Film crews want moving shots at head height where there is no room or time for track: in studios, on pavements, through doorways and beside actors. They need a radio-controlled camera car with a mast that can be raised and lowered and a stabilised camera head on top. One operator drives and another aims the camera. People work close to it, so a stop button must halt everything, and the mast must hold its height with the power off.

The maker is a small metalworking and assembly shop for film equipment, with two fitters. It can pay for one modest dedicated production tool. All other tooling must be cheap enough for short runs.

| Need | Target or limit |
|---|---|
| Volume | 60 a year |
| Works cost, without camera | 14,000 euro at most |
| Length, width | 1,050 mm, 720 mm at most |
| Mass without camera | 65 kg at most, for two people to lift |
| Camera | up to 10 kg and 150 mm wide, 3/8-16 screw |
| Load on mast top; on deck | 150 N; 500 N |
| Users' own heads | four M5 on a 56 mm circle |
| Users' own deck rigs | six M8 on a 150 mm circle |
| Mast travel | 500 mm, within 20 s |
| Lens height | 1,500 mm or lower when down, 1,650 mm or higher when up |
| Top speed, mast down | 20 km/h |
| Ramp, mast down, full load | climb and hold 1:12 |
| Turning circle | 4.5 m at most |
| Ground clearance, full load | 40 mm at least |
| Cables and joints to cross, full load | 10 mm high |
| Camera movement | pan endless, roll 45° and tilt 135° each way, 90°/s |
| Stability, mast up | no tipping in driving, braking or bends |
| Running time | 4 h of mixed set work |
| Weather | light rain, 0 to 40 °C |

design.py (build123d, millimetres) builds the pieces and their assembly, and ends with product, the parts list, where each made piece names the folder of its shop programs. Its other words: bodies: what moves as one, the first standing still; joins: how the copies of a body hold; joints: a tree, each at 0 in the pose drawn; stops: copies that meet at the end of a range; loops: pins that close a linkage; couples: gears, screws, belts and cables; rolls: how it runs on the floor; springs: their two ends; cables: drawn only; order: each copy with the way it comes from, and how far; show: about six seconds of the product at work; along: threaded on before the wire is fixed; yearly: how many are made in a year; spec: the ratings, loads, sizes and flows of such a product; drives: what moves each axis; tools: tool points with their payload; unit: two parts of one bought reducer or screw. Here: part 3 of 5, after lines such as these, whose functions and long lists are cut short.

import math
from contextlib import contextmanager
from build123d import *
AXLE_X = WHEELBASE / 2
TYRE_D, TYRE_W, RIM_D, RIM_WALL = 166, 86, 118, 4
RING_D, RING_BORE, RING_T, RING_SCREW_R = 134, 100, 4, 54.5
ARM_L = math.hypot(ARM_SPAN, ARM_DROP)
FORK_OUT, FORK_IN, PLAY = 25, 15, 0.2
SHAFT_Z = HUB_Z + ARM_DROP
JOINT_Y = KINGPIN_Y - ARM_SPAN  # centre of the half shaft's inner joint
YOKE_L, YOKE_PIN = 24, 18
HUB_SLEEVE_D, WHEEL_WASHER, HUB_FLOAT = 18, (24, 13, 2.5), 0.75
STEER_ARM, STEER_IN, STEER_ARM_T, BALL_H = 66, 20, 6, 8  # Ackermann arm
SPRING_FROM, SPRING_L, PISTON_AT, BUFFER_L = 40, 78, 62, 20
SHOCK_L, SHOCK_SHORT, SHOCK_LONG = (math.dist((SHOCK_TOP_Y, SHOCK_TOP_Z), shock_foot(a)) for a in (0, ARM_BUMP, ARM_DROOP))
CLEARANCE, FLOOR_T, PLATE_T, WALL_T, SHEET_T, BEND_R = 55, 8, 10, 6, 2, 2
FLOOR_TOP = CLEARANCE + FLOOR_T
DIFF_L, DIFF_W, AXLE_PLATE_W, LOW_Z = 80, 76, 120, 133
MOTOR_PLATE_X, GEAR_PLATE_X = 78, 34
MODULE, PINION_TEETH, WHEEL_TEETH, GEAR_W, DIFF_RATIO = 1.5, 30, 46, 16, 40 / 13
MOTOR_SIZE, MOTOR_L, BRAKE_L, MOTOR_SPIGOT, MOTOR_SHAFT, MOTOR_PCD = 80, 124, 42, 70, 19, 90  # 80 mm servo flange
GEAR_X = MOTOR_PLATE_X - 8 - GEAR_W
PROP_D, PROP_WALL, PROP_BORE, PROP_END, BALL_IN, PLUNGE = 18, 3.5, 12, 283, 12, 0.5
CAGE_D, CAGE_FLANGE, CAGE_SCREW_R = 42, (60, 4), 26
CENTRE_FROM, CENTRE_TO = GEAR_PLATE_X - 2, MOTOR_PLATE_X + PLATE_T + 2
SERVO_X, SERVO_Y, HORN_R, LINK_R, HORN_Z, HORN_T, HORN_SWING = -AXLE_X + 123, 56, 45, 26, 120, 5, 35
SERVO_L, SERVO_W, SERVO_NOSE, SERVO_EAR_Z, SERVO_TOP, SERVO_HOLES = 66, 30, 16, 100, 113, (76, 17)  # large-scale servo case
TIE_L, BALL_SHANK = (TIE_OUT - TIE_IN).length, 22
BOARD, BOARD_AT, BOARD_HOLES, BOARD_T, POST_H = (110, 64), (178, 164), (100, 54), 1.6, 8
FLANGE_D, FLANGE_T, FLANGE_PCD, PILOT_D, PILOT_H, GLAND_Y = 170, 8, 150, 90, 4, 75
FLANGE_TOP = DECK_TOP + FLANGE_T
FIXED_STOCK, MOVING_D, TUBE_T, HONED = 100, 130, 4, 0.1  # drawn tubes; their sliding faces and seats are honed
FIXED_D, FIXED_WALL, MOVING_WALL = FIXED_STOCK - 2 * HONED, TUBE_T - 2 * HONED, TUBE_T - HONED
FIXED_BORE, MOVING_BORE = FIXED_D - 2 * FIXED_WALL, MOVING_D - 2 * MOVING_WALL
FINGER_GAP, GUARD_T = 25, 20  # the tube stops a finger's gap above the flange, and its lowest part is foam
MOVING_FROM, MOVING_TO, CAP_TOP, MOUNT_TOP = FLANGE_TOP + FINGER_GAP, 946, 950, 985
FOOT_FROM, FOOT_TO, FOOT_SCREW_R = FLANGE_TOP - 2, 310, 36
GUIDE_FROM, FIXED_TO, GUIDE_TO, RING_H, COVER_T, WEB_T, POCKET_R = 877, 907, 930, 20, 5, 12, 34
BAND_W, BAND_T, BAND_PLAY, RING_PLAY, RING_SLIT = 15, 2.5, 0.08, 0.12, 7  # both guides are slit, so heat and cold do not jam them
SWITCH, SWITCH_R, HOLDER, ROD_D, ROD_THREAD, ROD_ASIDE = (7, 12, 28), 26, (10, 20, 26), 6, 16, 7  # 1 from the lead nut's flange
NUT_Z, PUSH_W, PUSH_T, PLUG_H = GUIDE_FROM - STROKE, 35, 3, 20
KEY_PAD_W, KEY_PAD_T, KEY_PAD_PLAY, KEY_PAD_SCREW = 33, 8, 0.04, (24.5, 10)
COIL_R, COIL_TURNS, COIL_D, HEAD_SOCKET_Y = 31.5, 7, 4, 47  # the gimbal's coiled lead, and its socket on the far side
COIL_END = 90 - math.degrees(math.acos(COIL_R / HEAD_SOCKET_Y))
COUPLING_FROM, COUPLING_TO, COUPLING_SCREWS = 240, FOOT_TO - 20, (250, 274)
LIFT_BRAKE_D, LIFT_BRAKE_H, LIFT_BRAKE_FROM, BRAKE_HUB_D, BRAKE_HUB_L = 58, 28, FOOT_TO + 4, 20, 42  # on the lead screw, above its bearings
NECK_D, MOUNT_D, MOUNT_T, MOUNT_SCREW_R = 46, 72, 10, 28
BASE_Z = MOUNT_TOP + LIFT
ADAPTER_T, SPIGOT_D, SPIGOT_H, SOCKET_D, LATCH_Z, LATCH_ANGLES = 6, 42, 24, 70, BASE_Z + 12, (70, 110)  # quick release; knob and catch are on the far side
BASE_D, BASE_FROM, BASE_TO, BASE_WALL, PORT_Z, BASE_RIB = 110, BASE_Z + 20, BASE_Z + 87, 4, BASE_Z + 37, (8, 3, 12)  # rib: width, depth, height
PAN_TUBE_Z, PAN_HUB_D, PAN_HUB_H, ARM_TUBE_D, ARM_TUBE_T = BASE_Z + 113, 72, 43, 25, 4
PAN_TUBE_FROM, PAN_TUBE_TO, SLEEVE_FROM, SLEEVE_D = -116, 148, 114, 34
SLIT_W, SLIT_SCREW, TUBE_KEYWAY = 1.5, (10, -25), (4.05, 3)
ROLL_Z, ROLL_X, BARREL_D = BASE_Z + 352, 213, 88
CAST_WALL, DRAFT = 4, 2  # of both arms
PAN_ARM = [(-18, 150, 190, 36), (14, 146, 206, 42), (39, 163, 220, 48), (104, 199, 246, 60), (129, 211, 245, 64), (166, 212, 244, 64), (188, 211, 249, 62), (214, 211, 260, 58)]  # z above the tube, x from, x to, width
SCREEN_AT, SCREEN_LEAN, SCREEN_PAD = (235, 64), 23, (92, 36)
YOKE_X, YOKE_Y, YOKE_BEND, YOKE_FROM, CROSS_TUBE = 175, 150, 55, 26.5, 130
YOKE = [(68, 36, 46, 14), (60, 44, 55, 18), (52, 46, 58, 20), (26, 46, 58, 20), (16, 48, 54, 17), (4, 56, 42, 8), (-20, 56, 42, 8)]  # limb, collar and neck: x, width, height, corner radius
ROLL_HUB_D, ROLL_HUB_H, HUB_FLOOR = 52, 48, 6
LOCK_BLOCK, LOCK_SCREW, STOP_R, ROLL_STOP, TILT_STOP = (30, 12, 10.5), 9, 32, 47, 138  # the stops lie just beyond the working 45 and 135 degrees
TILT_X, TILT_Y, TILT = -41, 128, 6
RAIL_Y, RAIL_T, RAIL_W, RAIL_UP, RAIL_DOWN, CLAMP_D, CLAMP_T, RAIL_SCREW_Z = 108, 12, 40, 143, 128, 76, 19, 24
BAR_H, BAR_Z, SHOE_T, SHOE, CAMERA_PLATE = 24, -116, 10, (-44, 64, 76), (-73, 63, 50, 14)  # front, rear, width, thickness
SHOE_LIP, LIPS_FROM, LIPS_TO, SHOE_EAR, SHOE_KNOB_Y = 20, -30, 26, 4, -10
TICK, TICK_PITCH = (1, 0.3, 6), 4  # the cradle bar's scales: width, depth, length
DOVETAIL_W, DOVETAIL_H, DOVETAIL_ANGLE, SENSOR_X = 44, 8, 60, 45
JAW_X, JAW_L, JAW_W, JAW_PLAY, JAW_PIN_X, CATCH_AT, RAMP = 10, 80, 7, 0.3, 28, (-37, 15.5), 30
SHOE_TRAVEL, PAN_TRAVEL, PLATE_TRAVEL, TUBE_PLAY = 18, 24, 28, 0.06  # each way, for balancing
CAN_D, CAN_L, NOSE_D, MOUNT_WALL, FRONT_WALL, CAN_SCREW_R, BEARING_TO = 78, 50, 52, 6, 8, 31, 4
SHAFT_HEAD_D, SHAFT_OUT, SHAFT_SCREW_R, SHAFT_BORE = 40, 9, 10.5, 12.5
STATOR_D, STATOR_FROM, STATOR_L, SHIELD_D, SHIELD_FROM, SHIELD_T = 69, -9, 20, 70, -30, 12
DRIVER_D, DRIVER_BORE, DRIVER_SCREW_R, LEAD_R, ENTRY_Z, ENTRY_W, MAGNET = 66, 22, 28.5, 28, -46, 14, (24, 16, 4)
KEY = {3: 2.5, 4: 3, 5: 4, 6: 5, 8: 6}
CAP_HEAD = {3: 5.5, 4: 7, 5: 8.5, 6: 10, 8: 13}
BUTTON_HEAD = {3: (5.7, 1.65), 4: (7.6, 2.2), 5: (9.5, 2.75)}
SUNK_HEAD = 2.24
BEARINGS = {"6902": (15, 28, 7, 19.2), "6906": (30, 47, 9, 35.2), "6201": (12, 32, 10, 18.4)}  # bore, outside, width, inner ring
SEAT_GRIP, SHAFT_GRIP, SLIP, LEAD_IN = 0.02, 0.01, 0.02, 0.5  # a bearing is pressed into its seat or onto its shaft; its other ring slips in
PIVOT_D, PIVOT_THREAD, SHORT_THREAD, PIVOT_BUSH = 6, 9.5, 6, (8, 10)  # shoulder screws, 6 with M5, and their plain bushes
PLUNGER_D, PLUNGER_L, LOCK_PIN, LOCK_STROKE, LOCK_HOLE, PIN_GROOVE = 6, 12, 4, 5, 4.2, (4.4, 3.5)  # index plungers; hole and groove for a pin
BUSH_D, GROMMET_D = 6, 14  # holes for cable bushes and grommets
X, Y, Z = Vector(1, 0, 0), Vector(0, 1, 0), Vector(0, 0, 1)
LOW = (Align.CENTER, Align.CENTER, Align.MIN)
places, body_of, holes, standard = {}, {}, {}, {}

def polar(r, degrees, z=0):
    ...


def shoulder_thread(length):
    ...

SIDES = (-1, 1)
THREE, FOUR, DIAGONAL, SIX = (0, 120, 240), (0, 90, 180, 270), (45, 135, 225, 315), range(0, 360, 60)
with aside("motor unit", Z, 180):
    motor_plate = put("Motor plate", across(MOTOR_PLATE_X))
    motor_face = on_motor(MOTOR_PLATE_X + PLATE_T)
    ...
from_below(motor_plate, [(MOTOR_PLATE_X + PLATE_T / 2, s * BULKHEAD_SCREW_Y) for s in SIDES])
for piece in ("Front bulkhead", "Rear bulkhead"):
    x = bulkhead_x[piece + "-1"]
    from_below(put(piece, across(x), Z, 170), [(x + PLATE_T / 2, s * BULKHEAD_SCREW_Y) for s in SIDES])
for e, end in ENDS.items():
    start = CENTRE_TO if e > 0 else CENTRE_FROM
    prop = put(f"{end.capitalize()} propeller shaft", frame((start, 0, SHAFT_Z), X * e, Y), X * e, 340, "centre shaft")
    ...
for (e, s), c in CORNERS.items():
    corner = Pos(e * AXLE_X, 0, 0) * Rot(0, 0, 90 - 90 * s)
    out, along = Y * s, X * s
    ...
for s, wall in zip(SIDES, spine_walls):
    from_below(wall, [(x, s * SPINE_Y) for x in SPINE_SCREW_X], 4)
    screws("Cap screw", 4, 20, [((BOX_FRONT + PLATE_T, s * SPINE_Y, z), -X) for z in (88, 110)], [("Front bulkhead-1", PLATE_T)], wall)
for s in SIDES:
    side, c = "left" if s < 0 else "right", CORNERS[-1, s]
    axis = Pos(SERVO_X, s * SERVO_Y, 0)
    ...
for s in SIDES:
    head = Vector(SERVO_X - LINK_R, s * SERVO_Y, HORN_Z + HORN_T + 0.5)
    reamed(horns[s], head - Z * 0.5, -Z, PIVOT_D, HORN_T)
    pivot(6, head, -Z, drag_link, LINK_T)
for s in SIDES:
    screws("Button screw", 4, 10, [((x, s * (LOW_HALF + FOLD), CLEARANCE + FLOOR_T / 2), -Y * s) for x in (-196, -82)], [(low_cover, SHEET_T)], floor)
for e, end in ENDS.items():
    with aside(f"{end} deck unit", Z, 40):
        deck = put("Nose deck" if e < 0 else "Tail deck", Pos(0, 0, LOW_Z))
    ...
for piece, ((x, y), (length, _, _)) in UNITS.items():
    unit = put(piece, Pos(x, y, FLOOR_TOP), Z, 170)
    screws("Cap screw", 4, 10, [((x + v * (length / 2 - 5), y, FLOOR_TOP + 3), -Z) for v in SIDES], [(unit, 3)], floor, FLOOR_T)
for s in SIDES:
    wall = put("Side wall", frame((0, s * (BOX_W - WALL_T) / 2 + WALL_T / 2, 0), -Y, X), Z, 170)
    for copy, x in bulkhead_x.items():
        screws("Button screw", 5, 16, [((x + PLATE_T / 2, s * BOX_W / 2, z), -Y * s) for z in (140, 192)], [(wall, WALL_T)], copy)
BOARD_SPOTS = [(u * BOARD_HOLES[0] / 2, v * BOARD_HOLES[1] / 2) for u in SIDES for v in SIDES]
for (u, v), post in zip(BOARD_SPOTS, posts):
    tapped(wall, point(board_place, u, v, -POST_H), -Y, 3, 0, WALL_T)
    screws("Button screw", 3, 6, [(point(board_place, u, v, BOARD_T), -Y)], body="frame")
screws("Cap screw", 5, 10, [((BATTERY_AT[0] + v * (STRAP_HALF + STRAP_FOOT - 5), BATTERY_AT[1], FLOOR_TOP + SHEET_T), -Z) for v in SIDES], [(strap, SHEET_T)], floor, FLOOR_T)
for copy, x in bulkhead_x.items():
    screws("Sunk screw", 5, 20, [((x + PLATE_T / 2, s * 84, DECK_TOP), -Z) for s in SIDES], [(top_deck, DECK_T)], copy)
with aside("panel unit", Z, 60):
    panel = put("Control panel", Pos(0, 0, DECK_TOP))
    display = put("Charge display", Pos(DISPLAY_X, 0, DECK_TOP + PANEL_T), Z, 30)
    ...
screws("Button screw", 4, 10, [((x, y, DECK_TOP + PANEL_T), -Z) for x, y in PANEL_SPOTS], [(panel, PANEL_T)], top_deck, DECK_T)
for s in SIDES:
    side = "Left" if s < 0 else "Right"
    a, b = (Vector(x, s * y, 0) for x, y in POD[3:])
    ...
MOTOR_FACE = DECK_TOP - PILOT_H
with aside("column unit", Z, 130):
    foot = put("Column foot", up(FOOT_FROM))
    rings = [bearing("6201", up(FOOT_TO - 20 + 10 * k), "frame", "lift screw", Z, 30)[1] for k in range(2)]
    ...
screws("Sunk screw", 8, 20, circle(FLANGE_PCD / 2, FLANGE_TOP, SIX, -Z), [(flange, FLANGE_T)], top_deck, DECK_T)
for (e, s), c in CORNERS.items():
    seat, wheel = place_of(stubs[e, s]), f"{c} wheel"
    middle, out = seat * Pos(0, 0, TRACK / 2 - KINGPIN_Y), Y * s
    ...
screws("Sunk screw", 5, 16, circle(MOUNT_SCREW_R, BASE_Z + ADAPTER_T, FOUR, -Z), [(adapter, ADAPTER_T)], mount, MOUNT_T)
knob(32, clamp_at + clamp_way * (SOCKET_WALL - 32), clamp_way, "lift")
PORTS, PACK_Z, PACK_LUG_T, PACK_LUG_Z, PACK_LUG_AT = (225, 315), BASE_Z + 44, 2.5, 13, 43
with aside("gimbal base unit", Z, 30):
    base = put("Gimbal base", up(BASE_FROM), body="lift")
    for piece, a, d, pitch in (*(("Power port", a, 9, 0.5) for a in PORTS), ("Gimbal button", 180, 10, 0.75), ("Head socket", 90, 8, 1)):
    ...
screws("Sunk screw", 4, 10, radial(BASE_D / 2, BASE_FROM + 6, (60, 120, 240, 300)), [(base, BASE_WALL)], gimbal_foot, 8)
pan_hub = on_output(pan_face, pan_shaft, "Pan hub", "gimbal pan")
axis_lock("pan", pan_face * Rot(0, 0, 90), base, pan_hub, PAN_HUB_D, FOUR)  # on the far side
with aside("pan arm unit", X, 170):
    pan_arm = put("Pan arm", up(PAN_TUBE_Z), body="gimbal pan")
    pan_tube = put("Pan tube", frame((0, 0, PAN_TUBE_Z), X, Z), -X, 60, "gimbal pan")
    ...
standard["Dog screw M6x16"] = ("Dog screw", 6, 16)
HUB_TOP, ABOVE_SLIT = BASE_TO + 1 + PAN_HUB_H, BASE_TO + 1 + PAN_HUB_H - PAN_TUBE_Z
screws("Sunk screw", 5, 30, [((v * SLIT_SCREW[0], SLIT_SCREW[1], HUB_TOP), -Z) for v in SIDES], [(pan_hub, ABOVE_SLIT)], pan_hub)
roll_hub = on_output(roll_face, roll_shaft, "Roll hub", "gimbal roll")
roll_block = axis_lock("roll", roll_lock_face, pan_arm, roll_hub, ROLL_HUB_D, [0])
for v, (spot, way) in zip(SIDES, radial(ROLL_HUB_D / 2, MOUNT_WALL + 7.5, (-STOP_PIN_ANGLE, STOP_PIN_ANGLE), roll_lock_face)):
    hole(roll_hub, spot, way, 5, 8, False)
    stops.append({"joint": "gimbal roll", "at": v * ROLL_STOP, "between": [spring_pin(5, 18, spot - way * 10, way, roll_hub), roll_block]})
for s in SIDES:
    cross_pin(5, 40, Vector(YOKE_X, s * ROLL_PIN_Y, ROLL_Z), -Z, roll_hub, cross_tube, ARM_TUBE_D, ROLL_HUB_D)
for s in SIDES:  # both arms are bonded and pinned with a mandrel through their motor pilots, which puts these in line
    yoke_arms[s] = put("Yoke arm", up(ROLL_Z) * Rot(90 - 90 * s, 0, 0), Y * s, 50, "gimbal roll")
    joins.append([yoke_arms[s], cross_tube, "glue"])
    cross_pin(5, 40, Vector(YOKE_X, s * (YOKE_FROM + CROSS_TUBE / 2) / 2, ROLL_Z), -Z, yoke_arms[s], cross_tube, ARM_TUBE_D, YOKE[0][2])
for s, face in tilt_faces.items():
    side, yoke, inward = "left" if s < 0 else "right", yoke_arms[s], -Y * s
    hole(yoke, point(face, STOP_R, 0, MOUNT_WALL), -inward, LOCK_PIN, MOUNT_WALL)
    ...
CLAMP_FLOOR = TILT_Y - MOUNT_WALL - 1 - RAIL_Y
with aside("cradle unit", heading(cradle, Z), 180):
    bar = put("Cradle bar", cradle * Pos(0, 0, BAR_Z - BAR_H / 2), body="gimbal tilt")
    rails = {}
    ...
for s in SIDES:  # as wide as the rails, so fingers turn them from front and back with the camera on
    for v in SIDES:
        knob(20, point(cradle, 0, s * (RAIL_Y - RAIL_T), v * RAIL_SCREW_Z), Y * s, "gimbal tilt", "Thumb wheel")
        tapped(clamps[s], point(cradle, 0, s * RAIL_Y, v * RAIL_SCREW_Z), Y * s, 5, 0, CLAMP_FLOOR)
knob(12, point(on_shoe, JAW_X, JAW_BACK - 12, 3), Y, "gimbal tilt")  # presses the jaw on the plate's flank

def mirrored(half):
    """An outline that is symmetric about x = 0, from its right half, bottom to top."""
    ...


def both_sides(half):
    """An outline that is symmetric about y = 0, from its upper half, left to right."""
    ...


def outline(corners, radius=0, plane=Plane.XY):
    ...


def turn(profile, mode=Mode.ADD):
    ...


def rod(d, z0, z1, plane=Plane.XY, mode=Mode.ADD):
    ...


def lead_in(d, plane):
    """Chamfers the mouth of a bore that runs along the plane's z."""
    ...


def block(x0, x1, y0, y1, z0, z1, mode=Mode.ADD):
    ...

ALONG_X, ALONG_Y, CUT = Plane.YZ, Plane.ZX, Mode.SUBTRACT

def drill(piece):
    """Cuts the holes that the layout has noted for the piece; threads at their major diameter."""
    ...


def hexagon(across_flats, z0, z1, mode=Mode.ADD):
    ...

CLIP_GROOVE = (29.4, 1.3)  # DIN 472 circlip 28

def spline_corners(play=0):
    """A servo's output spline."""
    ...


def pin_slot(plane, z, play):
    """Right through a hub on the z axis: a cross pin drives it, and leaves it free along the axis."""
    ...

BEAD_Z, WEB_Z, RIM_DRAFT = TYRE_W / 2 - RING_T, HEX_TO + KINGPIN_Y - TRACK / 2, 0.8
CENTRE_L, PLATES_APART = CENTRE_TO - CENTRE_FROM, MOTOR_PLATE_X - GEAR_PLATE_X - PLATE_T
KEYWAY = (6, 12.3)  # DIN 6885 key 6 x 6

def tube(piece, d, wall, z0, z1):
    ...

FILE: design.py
FRONT_PROP_L, REAR_PROP_L = PROP_END + CENTRE_FROM, PROP_END - CENTRE_TO


def propeller_shaft(piece, length):
    """Each reamed end rides on a ball and its cross pin, which take up the frame's errors of line and length."""
    with BuildPart() as part:
        add(tube(piece, PROP_D, PROP_WALL, 0, length))
        for z in (BALL_IN, length - BALL_IN):
            pin_slot(Plane.YZ, z, PLUNGE)
    return part.part


def make_front_propeller_shaft():
    return propeller_shaft("Front propeller shaft", FRONT_PROP_L)


def make_rear_propeller_shaft():
    return propeller_shaft("Rear propeller shaft", REAR_PROP_L)


# ==== Column

FOOT_H, GUIDE_H, CAP_H, MOUNT_H = FOOT_TO - FOOT_FROM, GUIDE_TO - COVER_T - GUIDE_FROM, CAP_TOP - GUIDE_TO, MOUNT_TOP - CAP_TOP
PLUG_R, SLIDE_R, BAND_R = FIXED_BORE / 2 - 0.03, MOVING_BORE / 2 - 0.03, (MOVING_BORE - BAND_PLAY) / 2
THRUST_SEAT_R, GEAR_HEAD_R = (BEARINGS["6201"][1] + SLIP) / 2, 16
COLUMN_FLANGE = [(13, 3.5 - PILOT_H), (GEAR_HEAD_R + 0.02, 3.5 - PILOT_H), (GEAR_HEAD_R + 0.02, -PILOT_H, 0.5), (PILOT_D / 2, -PILOT_H, 0.5), (PILOT_D / 2, 0), (FLANGE_D / 2, 0, 0.3), (FLANGE_D / 2, FLANGE_T, 1), (PLUG_R + 0.05, FLANGE_T, 0.3), (PLUG_R + 0.05, FLANGE_T - 2), (13, FLANGE_T - 2)]
COLUMN_FOOT = [(28, 0, 0.5), (PLUG_R, 0, 0.5), (PLUG_R, FOOT_H, 1), (THRUST_SEAT_R, FOOT_H, 0.5), (THRUST_SEAT_R, FOOT_H - 20), (13.5, FOOT_H - 20), (13.5, FOOT_H - 26), (25, FOOT_H - 26), (25, 4), (28, 4)]
COUPLING_L = COUPLING_TO - COUPLING_FROM
COUPLING = [(6.01, 0, 0.5), (12, 0, 0.5), (12, COUPLING_L - 3, 0.5), (9, COUPLING_L - 3), (9, COUPLING_L), (6.01, COUPLING_L, 0.5)]
GUIDE_RING = [((FIXED_D + RING_PLAY) / 2, 0, 0.3), (SLIDE_R, 0, 0.5), (SLIDE_R, RING_H, 1), ((FIXED_D + RING_PLAY) / 2, RING_H, 1)]
TOP_GUIDE = [(15, 0), (PLUG_R, 0, 1), (PLUG_R, FIXED_TO - GUIDE_FROM), (BAND_R - 0.6, FIXED_TO - GUIDE_FROM, 0.5), (BAND_R - 0.6, GUIDE_H - BAND_W - 0.2), (BAND_R - BAND_T, GUIDE_H - BAND_W - 0.2),
             (BAND_R - BAND_T, GUIDE_H, 0.5), (POCKET_R, GUIDE_H, 0.5), (POCKET_R, WEB_T), (15, WEB_T)]
COLUMN_CAP = [(4.5, 0), (SLIDE_R, 0, 1), (SLIDE_R, MOVING_TO - GUIDE_TO), (MOVING_D / 2, MOVING_TO - GUIDE_TO), (MOVING_D / 2, CAP_H, 2.5), (10.03, CAP_H, 0.5), (10.03, CAP_H - 4), (4.5, CAP_H - 4)]
GIMBAL_MOUNT = [(4.5, -3), (10, -3, 0.5), (10, 0), (NECK_D / 2, 0), (NECK_D / 2, MOUNT_H - MOUNT_T), (MOUNT_D / 2, MOUNT_H - MOUNT_T, 1), (MOUNT_D / 2, MOUNT_H, 0.5), (10.03, MOUNT_H, 0.5), (10.03, MOUNT_H - 14), (4.5, MOUNT_H - 14)]


def turned(piece, profile):
    with BuildPart() as part:
        turn(profile)
        drill(piece)
    return part.part


def make_column_flange():
    return turned("Column flange", COLUMN_FLANGE)


def make_column_foot():
    return turned("Column foot", COLUMN_FOOT)


def make_bearing_cover():
    return tube("Bearing cover", 58, 15.5, 0, 4)


def make_coupling():
    return turned("Coupling", COUPLING)


def make_guide_ring():
    with BuildPart() as part:
        turn(GUIDE_RING)
        block(0, MOVING_D, -RING_SLIT / 2, RING_SLIT / 2, 0, RING_H, CUT)
        drill("Guide ring")
    return part.part


def make_finger_guard():
    return tube("Finger guard", MOVING_D, (MOVING_D - FIXED_STOCK) / 2 - 0.2, 0, GUARD_T)


def push_tube_way():
    """With room for the tube's corners and the heads of its screws."""
    with BuildSketch() as way:
        Rectangle(PUSH_W + 1.6, PUSH_W + 1.6)
        with GridLocations(PUSH_W - 6, PUSH_W - 6, 2, 2):
            Circle(5.5)
        SlotOverall(PUSH_W + 12, 11, rotation=90)
    return way.sketch


def make_top_guide():
    """Carries the guide band and the key pads, holds the coiled lead, and stops the lead nut."""
    with BuildPart() as part:
        turn(TOP_GUIDE)
        extrude(push_tube_way(), WEB_T, mode=CUT)
        drill("Top guide")
    return part.part


def make_key_pad():
    """Two of them bear on opposite flats of the push tube, and keep the moving tube from turning."""
    with BuildPart() as part:
        extrude(outline(both_sides([(PUSH_W / 2 + KEY_PAD_PLAY, KEY_PAD_W / 2), (POCKET_R - 5.5, KEY_PAD_W / 2), (POCKET_R - 2, 8)])), KEY_PAD_T)
        drill("Key pad")
    return part.part


def make_band_cover():
    return tube("Band cover", 2 * BAND_R - 1.6, BAND_R - 0.8 - POCKET_R, 0, COVER_T)


def make_column_cap():
    with BuildPart() as part:
        turn(COLUMN_CAP)
        with BuildSketch():  # leads the coil's end to the socket
            SlotCenterPoint((polar(COIL_R, COIL_END) + Y * HEAD_SOCKET_Y) / 2, (0, HEAD_SOCKET_Y), 12)
        extrude(amount=CAP_H / 2, mode=CUT)
        drill("Column cap")
    return part.part


def make_gimbal_mount():
    return turned("Gimbal mount", GIMBAL_MOUNT)


def make_fixed_tube():
    return tube("Fixed tube", FIXED_D, FIXED_WALL, 0, FIXED_TO - FLANGE_TOP)


def make_moving_tube():
    return tube("Moving tube", MOVING_D, MOVING_WALL, 0, MOVING_TO - MOVING_FROM)


def make_push_tube():
    with BuildPart() as part:
        with BuildSketch():
            Rectangle(PUSH_W, PUSH_W)
            Rectangle(PUSH_W - 2 * PUSH_T, PUSH_W - 2 * PUSH_T, mode=CUT)
        extrude(amount=GUIDE_TO - NUT_Z)
        drill("Push tube")
    return part.part


PLUG_W = PUSH_W - 2 * PUSH_T - 0.3


def make_push_tube_plug():
    with BuildPart() as part:
        with BuildSketch():
            RectangleRounded(PLUG_W, PLUG_W, 2)
        extrude(amount=PLUG_H)
        drill("Push tube plug")
    return part.part


SWITCH_ROD_L = FIXED_TO - FOOT_TO + 20


def make_switch_rod():  # M6 at its lower end
    with BuildPart() as part:
        Cylinder(ROD_D / 2, SWITCH_ROD_L, align=LOW)
        chamfer(part.edges().filter_by(GeomType.CIRCLE), LEAD_IN)
    return part.part


def make_switch_holder():
    with BuildPart() as part:
        Box(*HOLDER, align=LOW)
        drill("Switch holder")
    return part.part


# ==== Gimbal

BASE_H, BASE_BORE_R, BASE_SEAT = BASE_TO - BASE_FROM, BASE_D / 2 - BASE_WALL, BASE_FROM - BASE_Z
SEAT_R, SHAFT_R, LIP_R, NOSE_BORE, HEAD_BORE = (BEARINGS["6906"][1] + SLIP) / 2, (BEARINGS["6906"][0] + SHAFT_GRIP) / 2, SHAFT_HEAD_D / 2 + 1, NOSE_D + 5 * SLIP, SHAFT_HEAD_D + 2 * SLIP
MOUNT_ADAPTER = [(4.5, -3), (10, -3, 0.5), (10, 0), (MOUNT_D / 2, 0, 0.5), (MOUNT_D / 2, ADAPTER_T, 0.5), (SPIGOT_D / 2, ADAPTER_T), (SPIGOT_D / 2, SPIGOT_H - 5), (SPIGOT_D / 2 - 3.5, SPIGOT_H), (12, SPIGOT_H), (12, ADAPTER_T), (4.5, ADAPTER_T)]
GIMBAL_FOOT = [(SPIGOT_D / 2 + SLIP, ADAPTER_T, 0.5), (SOCKET_D / 2, ADAPTER_T, 0.5), (SOCKET_D / 2, BASE_SEAT - 1), (BASE_D / 2 - 1, BASE_SEAT - 1), (BASE_D / 2 - 1, BASE_SEAT), (BASE_BORE_R - 0.03, BASE_SEAT),
               (BASE_BORE_R - 0.03, BASE_SEAT + 12, 0.5), (BASE_BORE_R - 8, BASE_SEAT + 12), (BASE_BORE_R - 8, SPIGOT_H + 1), (SPIGOT_D / 2 + SLIP, SPIGOT_H + 1)]
GIMBAL_BASE = [(BASE_BORE_R, 0, 0.5), (BASE_D / 2, 0, 1), (BASE_D / 2, BASE_H, 5), (NOSE_BORE / 2, BASE_H), (NOSE_BORE / 2, BASE_H - MOUNT_WALL, LEAD_IN), (CAN_D / 2 + PLAY, BASE_H - MOUNT_WALL),
               (CAN_D / 2 + PLAY, BASE_H - 9), (BASE_BORE_R - 3, BASE_H - 9), (BASE_BORE_R - 3, BASE_H - BASE_RIB[2] - 2), (BASE_BORE_R, BASE_H - BASE_RIB[2] - 5)]
MOTOR_HOUSING = [(SHIELD_D / 2, -CAN_L, 0.5), (CAN_D / 2, -CAN_L, 0.5), (CAN_D / 2, 0, 0.8), (NOSE_D / 2, 0), (NOSE_D / 2, MOUNT_WALL, LEAD_IN), (LIP_R, MOUNT_WALL), (LIP_R, BEARING_TO), (SEAT_R, BEARING_TO), (SEAT_R, -FRONT_WALL, LEAD_IN),
                 (STATOR_D / 2 - 1, -FRONT_WALL), (STATOR_D / 2 - 1, STATOR_FROM), (STATOR_D / 2 + 0.02, STATOR_FROM), (STATOR_D / 2 + 0.02, SHIELD_FROM), (SHIELD_D / 2, SHIELD_FROM)]
SHIELD_LIP = SHIELD_T - BEARINGS["6906"][2] - PLAY
END_SHIELD = [(LIP_R, 1), (26.5, 1), (26.5, 0), (SHIELD_D / 2 - 0.02, 0, 0.3), (SHIELD_D / 2 - 0.02, SHIELD_T, 0.3), (SEAT_R, SHIELD_T, 0.4), (SEAT_R, SHIELD_LIP), (LIP_R, SHIELD_LIP)]
MOTOR_SHAFT_PROFILE = [(SHAFT_BORE / 2 + 0.02, -48, 0.3), (8, -48, 0.3), (8, -44), (10, -44), (10, -40), (SHAFT_R, -40, LEAD_IN), (SHAFT_R, BEARING_TO), (17, BEARING_TO), (17, BEARING_TO + 0.5),
                       (SHAFT_HEAD_D / 2, BEARING_TO + 0.5), (SHAFT_HEAD_D / 2, SHAFT_OUT, 0.3), (SHAFT_BORE / 2 + 0.02, SHAFT_OUT, 0.3)]
ENTRY_ENDS = (-CAN_L - 1, SHIELD_FROM - 1 - ENTRY_W / 2)


def hub_profile(d, height):
    return [(4, 2), (HEAD_BORE / 2, 2), (HEAD_BORE / 2, 0, 0.4), (d / 2, 0, 1), (d / 2, height, 2), (15, height, 0.3), (15, 2 + HUB_FLOOR), (4, 2 + HUB_FLOOR)]


PAN_HUB, ROLL_HUB, CABLE_SLOT = hub_profile(PAN_HUB_D, PAN_HUB_H), hub_profile(ROLL_HUB_D, ROLL_HUB_H), 6


def make_mount_adapter():
    """The spigot's cone pushes the catch aside as the gimbal is set down."""
    return turned("Mount adapter", MOUNT_ADAPTER)


def make_gimbal_foot():
    return turned("Gimbal foot", GIMBAL_FOOT)


def make_gimbal_base():
    width, depth, height = BASE_RIB
    with BuildPart() as part:
        turn(GIMBAL_BASE)
        with BuildSketch(Plane.XY.offset(BASE_H - height)) as rebate:  # four ribs stay on the upper edge
            Circle(BASE_D / 2 + 3)
            Circle(BASE_D / 2 - depth, mode=CUT)
            with PolarLocations(BASE_D / 2, 4, DIAGONAL[0]):
                Rectangle(10, width, mode=CUT)
            fillet([v for v in rebate.vertices() if Vector(v).length < BASE_D / 2 and abs(v.Y) > 1], 2.7)
        extrude(amount=height, mode=CUT)
        drill("Gimbal base")
    return part.part


def make_motor_housing():
    with BuildPart() as part:
        turn(MOTOR_HOUSING)
        with BuildSketch(Plane.YZ.offset(CAN_D / 2)):  # notch for the leads
            with Locations((0, sum(ENTRY_ENDS) / 2)):
                SlotCenterToCenter(ENTRY_ENDS[1] - ENTRY_ENDS[0], ENTRY_W, rotation=90)
        extrude(amount=SHIELD_D - CAN_D, mode=CUT)
        drill("Motor housing")
    return part.part


def make_end_shield():
    return turned("End shield", END_SHIELD)


def make_motor_shaft():
    return turned("Motor shaft", MOTOR_SHAFT_PROFILE)


def make_pan_hub():
    """Slit from the near side to the tube's bore; two screws draw it shut."""
    with BuildPart() as part:
        turn(PAN_HUB)
        with Locations((0, 0, PAN_HUB_H - ABOVE_SLIT)):
            Box(PAN_HUB_D, PAN_HUB_D, SLIT_W, align=(Align.CENTER, Align.MAX, Align.CENTER), mode=CUT)
        drill("Pan hub")
    return part.part


def make_roll_hub():
    return turned("Roll hub", ROLL_HUB)


def make_pan_tube():
    with BuildPart() as part:
        add(tube("", ARM_TUBE_D - TUBE_PLAY, ARM_TUBE_T - TUBE_PLAY / 2, PAN_TUBE_FROM, PAN_TUBE_TO))
        with BuildSketch(Plane.YZ.offset(-ARM_TUBE_D / 2)):  # the cable enters here at each setting
            SlotCenterToCenter(2 * PAN_TRAVEL, CABLE_SLOT, rotation=90)
        extrude(amount=ARM_TUBE_T + 1, mode=CUT)
        with BuildSketch(Plane.XZ.offset((ARM_TUBE_D - TUBE_PLAY) / 2)):  # keyway on the far side
            SlotCenterToCenter(4 * PAN_TRAVEL, TUBE_KEYWAY[0], rotation=90)
        extrude(amount=-TUBE_KEYWAY[1], mode=CUT)
        drill("Pan tube")
    return part.part


def make_cross_tube():
    return tube("Cross tube", ARM_TUBE_D - TUBE_PLAY, ARM_TUBE_T - TUBE_PLAY / 2, -CROSS_TUBE / 2, CROSS_TUBE / 2)


def motor_lid(piece, stem_hole):
    post = CAN_L + SHIELD_FROM - SHIELD_T - BOARD_T
    with BuildPart() as part:
        turn([(stem_hole / 2, -3), (24, -3), (25, -4), (CAN_D / 2, -4, 2), (CAN_D / 2, 0), (SHIELD_D / 2 - 0.2, 0), (SHIELD_D / 2 - 0.2, 1.5), (SHIELD_D / 2 - 2, 1.5), (SHIELD_D / 2 - 2, -0.5), (stem_hole / 2, -0.5)])
        with BuildSketch(Plane.XY.offset(-1)):
            with PolarLocations(DRIVER_SCREW_R, 3, 90):
                Circle(3.4)
        extrude(amount=post + 1)
        drill(piece)
    return part.part


def make_motor_lid():
    return motor_lid("Motor lid", 0)


def make_pan_motor_lid():
    return motor_lid("Pan motor lid", BUSH_D)


PACK_BOX, PACK = (88, 62, 44), (29.5, 54, 36)  # rear face, width, height; the converter


def make_gimbal_supply_box():
    with BuildPart() as part:
        block(BASE_D / 2 - 12, PACK_BOX[0], -PACK_BOX[1] / 2, PACK_BOX[1] / 2, -PACK_BOX[2] / 2, PACK_BOX[2] / 2)
        chamfer(part.faces().sort_by(Axis.X)[-1].edges(), 2)
        block(0, PACK_BOX[0] - 3, -PACK[1] / 2 - 0.3, PACK[1] / 2 + 0.3, -PACK[2] / 2 - 0.3, PACK[2] / 2 + 0.3, CUT)
        for s in SIDES:
            lug = Plane(polar(BASE_D / 2, s * PACK_LUG_AT, PACK_LUG_Z), x_dir=Z, z_dir=polar(1, s * PACK_LUG_AT))
            with BuildSketch(lug.offset(PACK_LUG_T)):
                with Locations((0, s * 3)):
                    RectangleRounded(12, 18, 2)
            extrude(amount=-5)
        rod(BASE_D, -PACK_BOX[2], PACK_BOX[2], mode=CUT)
        drill("Gimbal supply box")
    return part.part


LEAN = math.tan(math.radians(DRAFT))
ROLL_AXIS = Plane((0, 0, ROLL_Z - PAN_TUBE_Z), x_dir=Y, z_dir=X)
TILT_AXIS, CROSS_AXIS = (Plane((x, 0, 0), x_dir=Z, z_dir=Y) for x in (TILT_X, YOKE_X))
SCREEN_FACE = Plane(Pos(SCREEN_AT[0], 0, SCREEN_AT[1]) * Rot(0, 90 + SCREEN_LEAN, 0))

def drafted(length, width, radius, plane):
    """A rounded section of a casting that parts at the plane's y = 0."""
    end = length / 2 - LEAN * width / 2
    with BuildSketch(plane, mode=Mode.PRIVATE) as section:
        Polygon(*mirrored([(end, -width / 2), (length / 2, 0), (end, width / 2)]), align=None)
        fillet([v for v in section.vertices() if abs(v.Y) > 1], radius)
    return section.sketch.face()


def pan_arm_body(wall=0):
    sections = [drafted(x1 - x0 - 2.4 * wall, width - 2 * wall, 12 - wall, Plane(((x0 + x1) / 2, 0, z + (wall if k == 0 else 0)))) for k, (z, x0, x1, width) in enumerate(PAN_ARM)]
    return Solid.make_loft([section.outer_wire() for section in sections])


def pan_arm_outside():
    keel = PAN_ARM[0][0]
    with BuildPart() as part:
        add(pan_arm_body())
        extrude(outline(mirrored([(BARREL_D, keel - 1), (BARREL_D, keel + 0.1 + LEAN * BARREL_D), (0, keel + 0.1)]), plane=Plane.YZ), ROLL_X, both=True, mode=CUT)
        with BuildSketch(Plane.XY.offset(ROLL_Z - PAN_TUBE_Z)) as barrel:
            with Locations((ROLL_X - MOUNT_WALL, 0)):
                Rectangle(CAN_L + MOUNT_WALL, BARREL_D / 2, align=Align.MIN)
            fillet(barrel.vertices().group_by(Axis.Y)[-1], 3)
        revolve(axis=Axis(ROLL_AXIS.origin, X))
        extrude(drafted(*SCREEN_PAD, 2, SCREEN_FACE), 14, -SCREEN_FACE.z_dir)
        rod(SLEEVE_D, SLEEVE_FROM, PAN_TUBE_TO + 16, ALONG_X)
    return part.part


def pan_arm_room():
    with BuildPart() as part:
        add(pan_arm_body(CAST_WALL))
        extrude(drafted(SCREEN_PAD[0] - 14, SCREEN_PAD[1] - 14, 6, SCREEN_FACE.offset(-CAST_WALL)), 14, -SCREEN_FACE.z_dir)
        rod(ARM_TUBE_D - 5, SLEEVE_FROM, PAN_TUBE_TO + 16, ALONG_X)
    return part.part


def motor_seat(axis, face):
    """Machined in one set-up: room for the housing, the wall that it stands on, and the pilot for its nose."""
    rod(CAN_D + 2 * PLAY, face, face + CAN_L + 1, axis, CUT)
    rod(NOSE_BORE, face - MOUNT_WALL - 1, face, axis, CUT)
    lead_in(NOSE_BORE, Plane(axis.offset(face).origin, z_dir=-axis.z_dir))


def tube_seat(axis, start, end):
    rod(ARM_TUBE_D, start, end, axis, CUT)
    lead_in(ARM_TUBE_D, axis.offset(start))


def make_pan_arm():
    outside, room = pan_arm_outside(), pan_arm_room()
    with BuildPart() as part:
        add(outside)
        add(room, mode=CUT)
        motor_seat(ROLL_AXIS, ROLL_X)
        tube_seat(ALONG_X, SLEEVE_FROM, PAN_TUBE_TO)
        drill("Pan arm")
    return part.part


def yoke_body(start, wall=0):
    """The bent limb, and the collar and neck in line with it."""
    sizes = [(width - 2 * wall, height - 2 * wall, radius - wall) for _, width, height, radius in YOKE]
    with BuildLine(mode=Mode.PRIVATE) as path:
        FilletPolyline((YOKE_X, start), (YOKE_X, YOKE_Y), (YOKE[0][0], YOKE_Y), radius=YOKE_BEND)
    limb = Solid.sweep(drafted(*sizes[0], Plane((YOKE_X, start, 0), x_dir=X, z_dir=Y)), path.wire())
    sections = [drafted(*size, Plane((row[0], YOKE_Y, 0), x_dir=Y, z_dir=X)) for row, size in zip(YOKE, sizes)]
    return [limb, Solid.make_loft([section.outer_wire() for section in sections], ruled=True)]


def yoke_outside():
    with BuildPart() as part:
        add(yoke_body(YOKE_FROM))
        rod(CAN_D, TILT_Y - MOUNT_WALL, TILT_Y, TILT_AXIS)
    return part.part


def yoke_room():
    with BuildPart() as part:
        add(yoke_body(CROSS_TUBE / 2 + 3, CAST_WALL))
        block(TILT_X, YOKE[0][0], 0, TILT_Y + 2, -CAN_D, CAN_D, CUT)  # the neck's inner wall stays thick where it carries the motor
        rod(ARM_TUBE_D - 5, YOKE_FROM, CROSS_TUBE / 2 + 4, CROSS_AXIS)
    return part.part


def make_yoke_arm():
    outside, room = yoke_outside(), yoke_room()
    with BuildPart() as part:
        add(outside)
        add(room, mode=CUT)
        motor_seat(TILT_AXIS, TILT_Y)
        tube_seat(CROSS_AXIS, YOKE_FROM, CROSS_TUBE / 2)
        drill("Yoke arm")
    return part.part


def make_lock_block():
    length, width, height = LOCK_BLOCK
    with BuildPart() as part:
        with BuildSketch():
            SlotOverall(length, width, rotation=90)
        extrude(amount=height)
        drill("Lock block")
    return part.part


def make_rail_clamp():
    """Two cheeks guide the rail; the ends of the groove in its back stop the tilt."""
    width, depth = PIN_GROOVE
    end = TILT_STOP - math.degrees((width - LOCK_PIN - 0.06) / 2 / STOP_R)
    with BuildPart() as part:
        with BuildSketch():
            RectangleRounded(RAIL_W + 10, 54, 4)
        extrude(amount=CLAMP_T)
        block(-RAIL_W / 2 - 0.1, RAIL_W / 2 + 0.1, -CLAMP_D, CLAMP_D, CLAMP_FLOOR, CLAMP_T, CUT)
        rod(CLAMP_D, 0, CLAMP_FLOOR)
        rod(HEAD_BORE, 0, 2, mode=CUT)
        with BuildSketch():
            SlotArc(Edge.make_three_point_arc(*(polar(STOP_R, a) for a in (-end, 0, end))), width)
        extrude(amount=depth, mode=CUT)
        drill("Rail clamp")
    return part.part


def make_cradle_rail():
    """The slot lets the cradle slide up and down to balance the camera."""
    with BuildPart() as part:
        with BuildSketch():
            with Locations((0, (RAIL_UP - RAIL_DOWN) / 2)):
                RectangleRounded(RAIL_W, RAIL_UP + RAIL_DOWN, 4)
            with Locations((0, 22)):
                SlotOverall(170, 6, rotation=90, mode=CUT)
        extrude(amount=RAIL_T)
        drill("Cradle rail")
    return part.part


TICKS = [s * (SHOE[2] / 2 + y) for s in SIDES for y in range(-SHOE_TRAVEL, SHOE_TRAVEL + 1, TICK_PITCH)]


def make_cradle_bar():
    with BuildPart() as part:
        with BuildSketch():
            Rectangle(RAIL_W, 2 * (RAIL_Y - RAIL_T))
            SlotCenterToCenter(2 * SHOE_TRAVEL, 7, rotation=90, mode=CUT)
            with Locations(*((0, s * 52) for s in SIDES)):
                RectangleRounded(RAIL_W - 12, 50, 7, mode=CUT)
        extrude(amount=BAR_H)
        with BuildSketch(Plane.YZ.offset(-RAIL_W / 2)):  # read at the shoe's edges
            with Locations(*((y, BAR_H) for y in TICKS)):
                SlotCenterToCenter(2 * TICK[2], TICK[0], rotation=90)
        extrude(amount=TICK[1], mode=CUT)
        drill("Cradle bar")
    return part.part


FLANK = 1 / math.tan(math.radians(DOVETAIL_ANGLE))


def make_camera_shoe():
    """Two lips straddle the cradle bar; the camera plate slides between its far flank and the jaw."""
    front, rear, width = SHOE
    near, far, top = JAW_BACK - JAW_PLAY, DOVETAIL_W / 2, SHOE_T + DOVETAIL_H
    with BuildPart() as part:
        with BuildSketch(Plane.XY.offset(-SHOE_LIP)):
            with Locations(((front + rear) / 2, 0)):
                RectangleRounded(rear - front, width, 4)
        extrude(amount=SHOE_LIP + top - PLAY)
        for x0, x1, z in ((front, LIPS_FROM, -SHOE_EAR), (-RAIL_W / 2 - PLAY, RAIL_W / 2, 0), (LIPS_TO, rear, 0)):
            block(x0, x1, -width, width, -SHOE_LIP, z, CUT)
        extrude(outline([(near, SHOE_T), (far, SHOE_T), (far - DOVETAIL_H * FLANK, top), (near, top)], plane=Plane.YZ), rear, both=True, mode=CUT)
        drill("Camera shoe")
    return part.part


def make_clamp_jaw():
    edge, top = -DOVETAIL_W / 2, DOVETAIL_H - PLAY
    with BuildPart() as part:
        extrude(outline([(JAW_BACK, 0), (edge, 0), (edge + top * FLANK, top), (JAW_BACK, top)], plane=Plane.YZ), JAW_L / 2, both=True)
        drill("Clamp jaw")
    return part.part


def camera_plate_blank():
    front, rear, width, thick = CAMERA_PLATE
    with BuildPart() as part:
        extrude(outline(mirrored([(DOVETAIL_W / 2, 0), (DOVETAIL_W / 2 - DOVETAIL_H * FLANK, DOVETAIL_H)]), plane=Plane.YZ), -front, both=True)
        block(front, rear, -width / 2, width / 2, DOVETAIL_H, thick)
        with BuildSketch():
            with Locations(((front + rear) / 2, 0)):
                RectangleRounded(rear - front, width, 6)
                SlotCenterToCenter(rear - front - 36, 10, mode=CUT)  # for a 3/8-16 camera screw
        extrude(amount=thick, mode=Mode.INTERSECT)
        with BuildSketch():  # room for that screw's head
            with Locations(((front + rear) / 2, 0)):
                SlotCenterToCenter(rear - front - 36, 20)
        extrude(amount=DOVETAIL_H, mode=CUT)
    return part.part


def make_camera_plate():
    (_, rear, width, _), (groove_w, groove_h) = CAMERA_PLATE, PIN_GROOVE
    with BuildPart() as part:
        add(camera_plate_blank())
        with BuildSketch():  # the catch rides up the ramp at the rear end and drops into this groove
            with Locations(CATCH_AT):
                SlotCenterToCenter(2 * PLATE_TRAVEL, groove_w)
        extrude(amount=groove_h, mode=CUT)
        extrude(outline([(rear - groove_h / math.tan(math.radians(RAMP)), 0), (rear, 0), (rear, groove_h)], plane=Plane.XZ), width, both=True, mode=CUT)
    return part.part


# ==== Boards

def make_body_board():
    with BuildPart() as part:
        with BuildSketch():
            Rectangle(*BOARD)
            with Locations(*BOARD_SPOTS):
                Circle(1.6, mode=CUT)
        extrude(amount=BOARD_T)
    return part.part


DRIVER_SPOTS = [polar(DRIVER_SCREW_R, -a) for a in (90, 210, 330)]


def make_driver_board():
    with BuildPart() as part:
        with BuildSketch():
            Circle(DRIVER_D / 2)
            Circle(DRIVER_BORE / 2, mode=CUT)
            with Locations(*DRIVER_SPOTS):
                Circle(1.6, mode=CUT)
            with Locations((-LEAD_R, 0)):
                Circle(2.5, mode=CUT)
        extrude(amount=BOARD_T)
    return part.part


# ==== Bought parts

def make_standard(piece):
    kind, d, length = standard[piece]
    with BuildPart() as part:
        if kind == "Spring pin":  # a tenth of its size over when free; drawn shut, without its slit
            turn([(0.3 * d, 0), (d / 2 + 0.03, 0, d / 10), (d / 2 + 0.03, length, d / 10), (0.3 * d, length)])
        elif kind == "Dog screw":
            turn([(0, -length), (2, -length, 0.3), (2, 3 - length), (d / 2, 3 - length), (d / 2, 0, 0.5), (0, 0)])
            hexagon(3, -3, 0, CUT)
        elif kind == "Knob":
            turn([(0, -length), (d / 2, -length, 0.5), (d / 2, 0), (6, 0), (6, 4), (10, 4, 1), (10, 18, 2), (0, 18)])
            with BuildSketch(Plane.XY.offset(7)):
                with PolarLocations(10.6, 10):
                    Circle(1.5)
            extrude(amount=12, mode=CUT)
        elif kind == "Thumb wheel":
            turn([(0, -length), (d / 2, -length, 0.5), (d / 2, 0), (7, 0), (7, 2), (RAIL_W / 2, 2, 1), (RAIL_W / 2, 9, 1), (0, 9)])
            with BuildSketch():
                with PolarLocations(RAIL_W / 2 + 1.5, 12):
                    Circle(3)
            extrude(amount=10, mode=CUT)
        elif kind == "Shoulder screw":
            end = -length - shoulder_thread(length)
            turn([(0, end), (2.5, end, 0.5), (2.5, -length), (d / 2 - 0.02, -length), (d / 2 - 0.02, 0), (5, 0), (5, 4.5, 0.5), (0, 4.5)])
            hexagon(3, 2, 4.5, CUT)
        else:
            wide, high = BUTTON_HEAD.get(d, (0, 0))
            head = {"Cap screw": [(d / 2, 0), (CAP_HEAD[d] / 2, 0), (CAP_HEAD[d] / 2, d, d / 10), (0, d)],
                    "Button screw": [(d / 2, 0), (wide / 2, 0), (wide / 2, 0.15 * high), (0.45 * wide, 0.45 * high), (0.24 * wide, high), (0, high)],
                    "Sunk screw": [(d / 2, -(SUNK_HEAD - 1) * d / 2), (SUNK_HEAD * d / 2, 0), (0, 0)], "Set screw": [(d / 2, 0), (0, 0)]}[kind]
            turn([(0, -length), (d / 2, -length, d / 10), *head])
            hexagon({"Cap screw": KEY[d], "Set screw": d / 2}.get(kind, KEY.get(d - 1, 2) if d < 8 else 5), head[-1][1] - 0.4 * d, head[-1][1], CUT)
    return part.part


def make_bearing(size, ring):
    bore, outside, width, inner = BEARINGS[size]
    r0, r1 = (bore / 2, inner / 2) if ring == "inner" else (inner / 2 + 0.2, outside / 2)
    return turned("", [(r0, 0), (r1, 0), (r1, width), (r0, width)])


def make_nut(across_flats, height, bore, collar=0):
    with BuildPart() as part:
        hexagon(across_flats, 0, height)
        if collar:
            turn([(0, height), (0.47 * across_flats, height), (0.4 * across_flats, height + collar), (0, height + collar)])
        rod(bore, 0, height + collar, mode=CUT)
    return part.part


def make_tyre():
    r, half, bead = TYRE_D / 2, TYRE_W / 2, RING_D / 2 + 0.5
    with BuildPart() as part:
        with BuildSketch(Plane.XZ) as section:
            Polygon((RIM_D / 2, -BEAD_Z), (bead, -BEAD_Z), (bead + 2, -half), (r, -half), (r, half), (bead + 2, half), (bead, BEAD_Z), (RIM_D / 2, BEAD_Z), align=None)
            fillet(section.vertices().group_by(Axis.X)[-1], 12)
            with Locations(*((r, z) for z in (-20, 0, 20))):
                Rectangle(4, 3, mode=CUT)
        revolve(axis=Axis.Z)
        for s in SIDES:  # slanted shoulder grooves
            with PolarLocations(r, 18, 5 * s):
                add(Solid.make_box(6, 3, 20).moved(Pos(0, 0, s * 33) * Rot(s * 25, 0, 0) * Pos(-2, -1.5, -10)), mode=CUT)
    return part.part


def make_hub_circlip():
    with BuildPart() as part:
        rod(CLIP_GROOVE[0], 0, 1.2)
        rod(23.6, 0, 1.2, mode=CUT)
        block(0, 16, -3, 3, 0, 1.2, CUT)
    return part.part


def make_kingpin_bush():
    return turned("", [(3, -1), (6, -1), (6, 0), (4, 0), (4, 7), (3, 7)])


def make_pivot_bush():
    return tube("", PIVOT_BUSH[0], (PIVOT_BUSH[0] - PIVOT_D) / 2, 0, PIVOT_BUSH[1])


def make_horn_washer():
    return tube("", 12, 3.85, 0, 1)


def make_wheel_washer():
    outside, bore, thick = WHEEL_WASHER
    return tube("", outside, (outside - bore) / 2, 0, thick)


def make_plunger_body():
    with BuildPart() as part:
        hexagon(8, -5, 0)
        rod(PLUNGER_D, 0, PLUNGER_L)
        turn([(0, -5), (1.3, -5), (1.3, 2), (LOCK_PIN / 2 + 0.02, 2), (LOCK_PIN / 2 + 0.02, PLUNGER_L), (0, PLUNGER_L)], CUT)
    return part.part


def make_plunger_pin():
    knob_z = -5 - LOCK_STROKE
    return turned("", [(0, knob_z - 9), (6, knob_z - 9, 1), (6, knob_z - 5), (4, knob_z - 3), (4, knob_z), (1.25, knob_z), (1.25, 2), (LOCK_PIN / 2, 2), (LOCK_PIN / 2, PLUNGER_L, 0.5), (0, PLUNGER_L)])


def make_guide_band():
    with BuildPart() as part:
        add(tube("", 2 * BAND_R, BAND_T, 0, BAND_W))
        block(0, MOVING_D, -2, 2, 0, BAND_W, CUT)
    return part.part


def ribbed_plug(bore, ribs, head_d, head_h, edge):
    """The ribs are drawn as they lie bent in the bore."""
    r, depth = bore / 2 + 0.02, 1.5 * ribs
    barbs = [corner for k in range(ribs) for corner in ((r - 1, 1.5 * k - depth), (r, 1.5 * k - depth + 0.4), (r, 1.5 * k - depth + 1.2), (r - 1, 1.5 * k - depth + 1.2))]
    return turned("", [(r - 2.5, -depth), *barbs, (r - 1, 0), (head_d / 2, 0), (head_d / 2, head_h, edge), (0, head_h), (0, 0), (r - 2.5, 0)])


def make_hub_cap():
    return ribbed_plug(30, 2, 34, 1.5, 0.6)


def make_tube_cap():
    return ribbed_plug(ARM_TUBE_D - 2 * ARM_TUBE_T, 6, 27, 14, 3)


def fork(y, way, pin_plane):
    """Two ears of a universal joint about its centre at y, and their root, which lies toward way."""
    rod(20, *sorted((y + way * 11, y + way * 16)), ALONG_Y)
    pin = Plane((0, y, 0), x_dir=pin_plane.x_dir, z_dir=pin_plane.z_dir)
    for s in SIDES:
        with BuildSketch(pin.offset(s * 7.7)) as ear:
            Circle(4)
            Rectangle(8, 12, align=(Align.CENTER, Align.MIN if way > 0 else Align.MAX))
            Circle(2.03, mode=CUT)
        extrude(ear.sketch, 1.5, both=True)


def make_half_shaft_yoke():
    with BuildPart() as part:
        fork(0, 1, Plane.XY)
        rod(20, 16, YOKE_L, ALONG_Y)
        rod(10, 10, YOKE_L, ALONG_Y, CUT)
        drill("Half shaft yoke")
    return part.part


def make_half_shaft():
    with BuildPart() as part:
        for y, way in ((0, 1), (ARM_L, -1)):
            fork(y, way, Plane((0, 0, 0), x_dir=-Z, z_dir=X))
        rod(10, 16, ARM_L - 16, ALONG_Y)
        rod(14, 16, ARM_L / 2, ALONG_Y)  # the sleeve of its sliding spline, drawn as one with the shaft
    return part.part


def make_half_shaft_cross():
    with BuildPart() as part:
        Box(12.2, 6, 6)
        Box(6, 6, 12.2)
        rod(4, -9.2, 9.2)
        rod(4, -9.2, 9.2, ALONG_X)
    return part.part


def shock_eye(z):
    plane = Plane((0, 0, z), x_dir=Y, z_dir=X)
    rod(14, -4.8, 4.8, plane)
    rod(PIVOT_D, -5, 5, plane, CUT)


def make_shock_body():
    top, bottom = PISTON_AT - 3 + SHOCK_SHORT - SHOCK_L, PISTON_AT + 3 + SHOCK_LONG - SHOCK_L
    with BuildPart() as part:
        turn([(0, 5), (4, 5), (4, 14), (9, 14, 2), (9, SPRING_FROM - 6), (14, SPRING_FROM - 6, 1), (14, SPRING_FROM), (9, SPRING_FROM), (9, bottom + 10, 2), (3.03, bottom + 10), (3.03, bottom), (7.03, bottom), (7.03, top), (0, top)])
        shock_eye(0)
    return part.part


def make_shock_rod():
    seat = SPRING_FROM + SPRING_L
    with BuildPart() as part:
        turn([(0, PISTON_AT - 3), (7, PISTON_AT - 3), (7, PISTON_AT + 3), (3, PISTON_AT + 3), (3, seat - 4), (9.5, seat - 4), (9.5, seat), (14, seat), (14, seat + 3), (4, seat + 8), (4, SHOCK_L - 5), (0, SHOCK_L - 5)])
        shock_eye(SHOCK_L)
    return part.part


def make_shock_spring():
    return tube("", 27, 3.5, 0, SPRING_L)


def make_shock_buffer():
    seat = SPRING_FROM + SPRING_L - 4
    return turned("", [(3, seat - BUFFER_L), (9, seat - BUFFER_L), (9, seat), (3, seat)])


def make_ball_link_stud():
    with BuildPart() as part:
        Sphere(4)
        turn([(0, 2), (1.9, 2), (1.9, BALL_H - 2), (4.5, BALL_H - 1.5), (4.5, BALL_H), (2.5, BALL_H), (2.5, BALL_H + 10, 0.5), (0, BALL_H + 10)])
    return part.part


def make_ball_link_socket():
    """The shank runs along z, and the stud leaves toward +x."""
    with BuildPart() as part:
        Sphere(6.5)
        rod(8, 4, BALL_SHANK)
        Sphere(4.03, mode=CUT)
        block(1.8, 7, -7, 7, -7, 6.5, CUT)
        rod(5, BALL_SHANK - 13, BALL_SHANK, mode=CUT)
    return part.part


def make_steering_servo():
    middle = SERVO_L / 2 - SERVO_NOSE
    with BuildPart() as part:
        with Locations((middle, 0, FLOOR_TOP + 1)):
            Box(SERVO_L - 0.4, SERVO_W, SERVO_TOP - FLOOR_TOP - 1, align=LOW)
        with Locations((middle, 0, SERVO_EAR_Z)):
            Box(SERVO_HOLES[0] + 9, SERVO_W, 5, align=LOW)
        rod(9.06, SERVO_TOP - 14, SERVO_TOP, mode=CUT)
        rod(12.1, SERVO_TOP - 14, SERVO_TOP - 10, mode=CUT)
        drill("Steering servo")
    return part.part


def make_steering_servo_output():
    with BuildPart() as part:
        rod(12, SERVO_TOP - 13.9, SERVO_TOP - 10.1)
        rod(9, SERVO_TOP - 11, HORN_Z)
        extrude(outline([tuple(c) for c in spline_corners()], plane=Plane.XY.offset(HORN_Z)), HORN_T - 0.3)
        drill("Steering servo output")
    return part.part


def make_differential_case():
    """The pinion leaves toward -x."""
    with BuildPart() as part:
        block(-DIFF_L / 2, DIFF_L / 2, -DIFF_W / 2, DIFF_W / 2, FLOOR_TOP - SHAFT_Z, LOW_Z - 0.5 - SHAFT_Z)
        chamfer(part.edges().filter_by(Axis.X), 5)
        rod(57, -24, 24, ALONG_Y, CUT)
        rod(22, -DIFF_L / 2 + 10, 0, ALONG_X, CUT)
        rod(12.06, -DIFF_L / 2, 0, ALONG_X, CUT)
        rod(12.06, -DIFF_W / 2, DIFF_W / 2, ALONG_Y, CUT)
        drill("Differential case")
    return part.part


def make_differential_crown():
    # Crown wheel, cage and both side shafts as one, without teeth and spider gears
    end = JOINT_Y - 11
    with BuildPart() as part:
        revolve(outline([(0, -end), (4.98, -end), (4.98, YOKE_L - JOINT_Y), (6, YOKE_L - JOINT_Y), (6, -23.9), (14, -23.9), (14, 6), (17, 7), (27.5, 10.5), (27.5, 16), (14, 16), (14, 23.9), (6, 23.9), (6, JOINT_Y - YOKE_L), (4.98, JOINT_Y - YOKE_L), (4.98, end), (0, end)]), Axis.Y)
        drill("Differential crown")
    return part.part


def ball_end(plane, start):
    """The neck and ball that reach into a propeller shaft whose end is at start."""
    rod(9.5, start, start + BALL_IN, plane)
    with Locations(plane.offset(start + BALL_IN)):
        Sphere(PROP_BORE / 2 - 0.02, arc_size1=-50, arc_size2=50, align=None)


def make_differential_pinion():
    start = PROP_END - AXLE_X + PLUNGE
    with BuildPart() as part:
        revolve(outline([(start - PLUNGE, 0), (start - PLUNGE, 4.75), (start, 6), (-29.9, 6), (-29.9, 9.5), (-27, 9.5), (-17, 6.2), (-17, 0)]), Axis.X)
        ball_end(Plane((0, 0, 0), x_dir=Z, z_dir=-X), AXLE_X - PROP_END)
        drill("Differential pinion")
    return part.part


def make_centre_differential_cage():
    # Without its spider gears
    journal, shoulder, end, r = (BEARINGS["6902"][0] + SHAFT_GRIP) / 2, PLATES_APART / 2, CENTRE_L / 2 - 1, CAGE_D / 2
    half = [(r - 3, 13), (5.03, 13), (5.03, end), (journal, end), (journal, shoulder), (9.5, shoulder), (9.5, shoulder - 1), (r - SLIP / 2, shoulder - 1)]
    face = GEAR_X - (CENTRE_FROM + CENTRE_TO) / 2
    with BuildPart() as part:
        turn([*half, *((x, -z) for x, z in reversed(half))])
        turn([(r - 1, face - CAGE_FLANGE[1]), (CAGE_FLANGE[0] / 2, face - CAGE_FLANGE[1]), (CAGE_FLANGE[0] / 2, face), (r - 1, face)])
        drill("Centre differential cage")
    return part.part


def make_centre_differential_output():
    # A side gear without its teeth
    with BuildPart() as part:
        turn([(0, 6), (10, 6), (15, 10), (15, 12.9), (5, 12.9), (5, CENTRE_L / 2), (0, CENTRE_L / 2)])
        ball_end(Plane((0, 0, 0), x_dir=Y, z_dir=Z), CENTRE_L / 2)
        drill("Centre differential output")
    return part.part


def make_drive_motor_stator():
    with BuildPart() as part:
        Box(MOTOR_SIZE, MOTOR_SIZE, MOTOR_L, align=LOW)
        chamfer(part.edges().filter_by(Axis.Z), 5)
        rod(MOTOR_SPIGOT, -3, 0)
        rod(20.06, -3, MOTOR_L, mode=CUT)
        rod(44, 16, MOTOR_L - 14, mode=CUT)
        drill("Drive motor stator")
    return part.part


def make_drive_motor_rotor():
    end, shoulder = GEAR_X - MOTOR_PLATE_X - PLATE_T, GEAR_X + GEAR_W + 12 - MOTOR_PLATE_X - PLATE_T
    with BuildPart() as part:
        turn([(0, end), (MOTOR_SHAFT / 2, end, 0.5), (MOTOR_SHAFT / 2, shoulder), (10, shoulder), (10, 16.1), (21.5, 16.1), (21.5, MOTOR_L - 14.1), (10, MOTOR_L - 14.1), (10, MOTOR_L + 10), (28, MOTOR_L + 10), (28, MOTOR_L + 14), (0, MOTOR_L + 14)])
        block(6, KEYWAY[1] - 0.3, -KEYWAY[0] / 2 + 0.01, KEYWAY[0] / 2 - 0.01, end + 2, shoulder - 2)
    return part.part


def make_drive_motor_brake():
    """Spring-applied brake, with the encoder under its hood."""
    return turned("", [(10.5, MOTOR_L), (38, MOTOR_L), (38, MOTOR_L + BRAKE_L, 4), (0, MOTOR_L + BRAKE_L), (0, MOTOR_L + 14.3), (29, MOTOR_L + 14.3), (29, MOTOR_L + 9.7), (10.5, MOTOR_L + 9.7)])


def make_lift_motor():
    with BuildPart() as part:
        turn([(0, -106), (25, -106, 2), (25, -46), (26, -46), (26, 0), (GEAR_HEAD_R, 0), (GEAR_HEAD_R, 3), (6.03, 3), (6.03, -12), (9.05, -12), (9.05, -20), (0, -20)])
        drill("Lift motor")
    return part.part


def make_lift_motor_shaft():
    top = COUPLING_SCREWS[0] + 9 - MOTOR_FACE
    with BuildPart() as part:
        turn([(0, -19.9), (9, -19.9), (9, -12.1), (6, -12.1), (6, top, 0.5), (0, top)])
        block(5, 7, -6, 6, top - 18, top, CUT)
    return part.part


def make_lift_brake():
    """Spring-applied; the hub's disc runs inside it."""
    bore = BRAKE_HUB_D / 2 + 0.5
    return turned("Lift brake", [(bore, 0), (LIFT_BRAKE_D / 2, 0), (LIFT_BRAKE_D / 2, LIFT_BRAKE_H, 1), (bore, LIFT_BRAKE_H), (bore, 9.3), (19.3, 9.3), (19.3, 4.7), (bore, 4.7)])


def make_lift_brake_hub():
    """It stands on the bearing's inner ring and carries the lead screw's collar."""
    return turned("Lift brake hub", [(6.02, 0), (9, 0), (9, 9), (19, 9), (19, 13), (BRAKE_HUB_D / 2, 13), (BRAKE_HUB_D / 2, BRAKE_HUB_L), (6.02, BRAKE_HUB_L)])
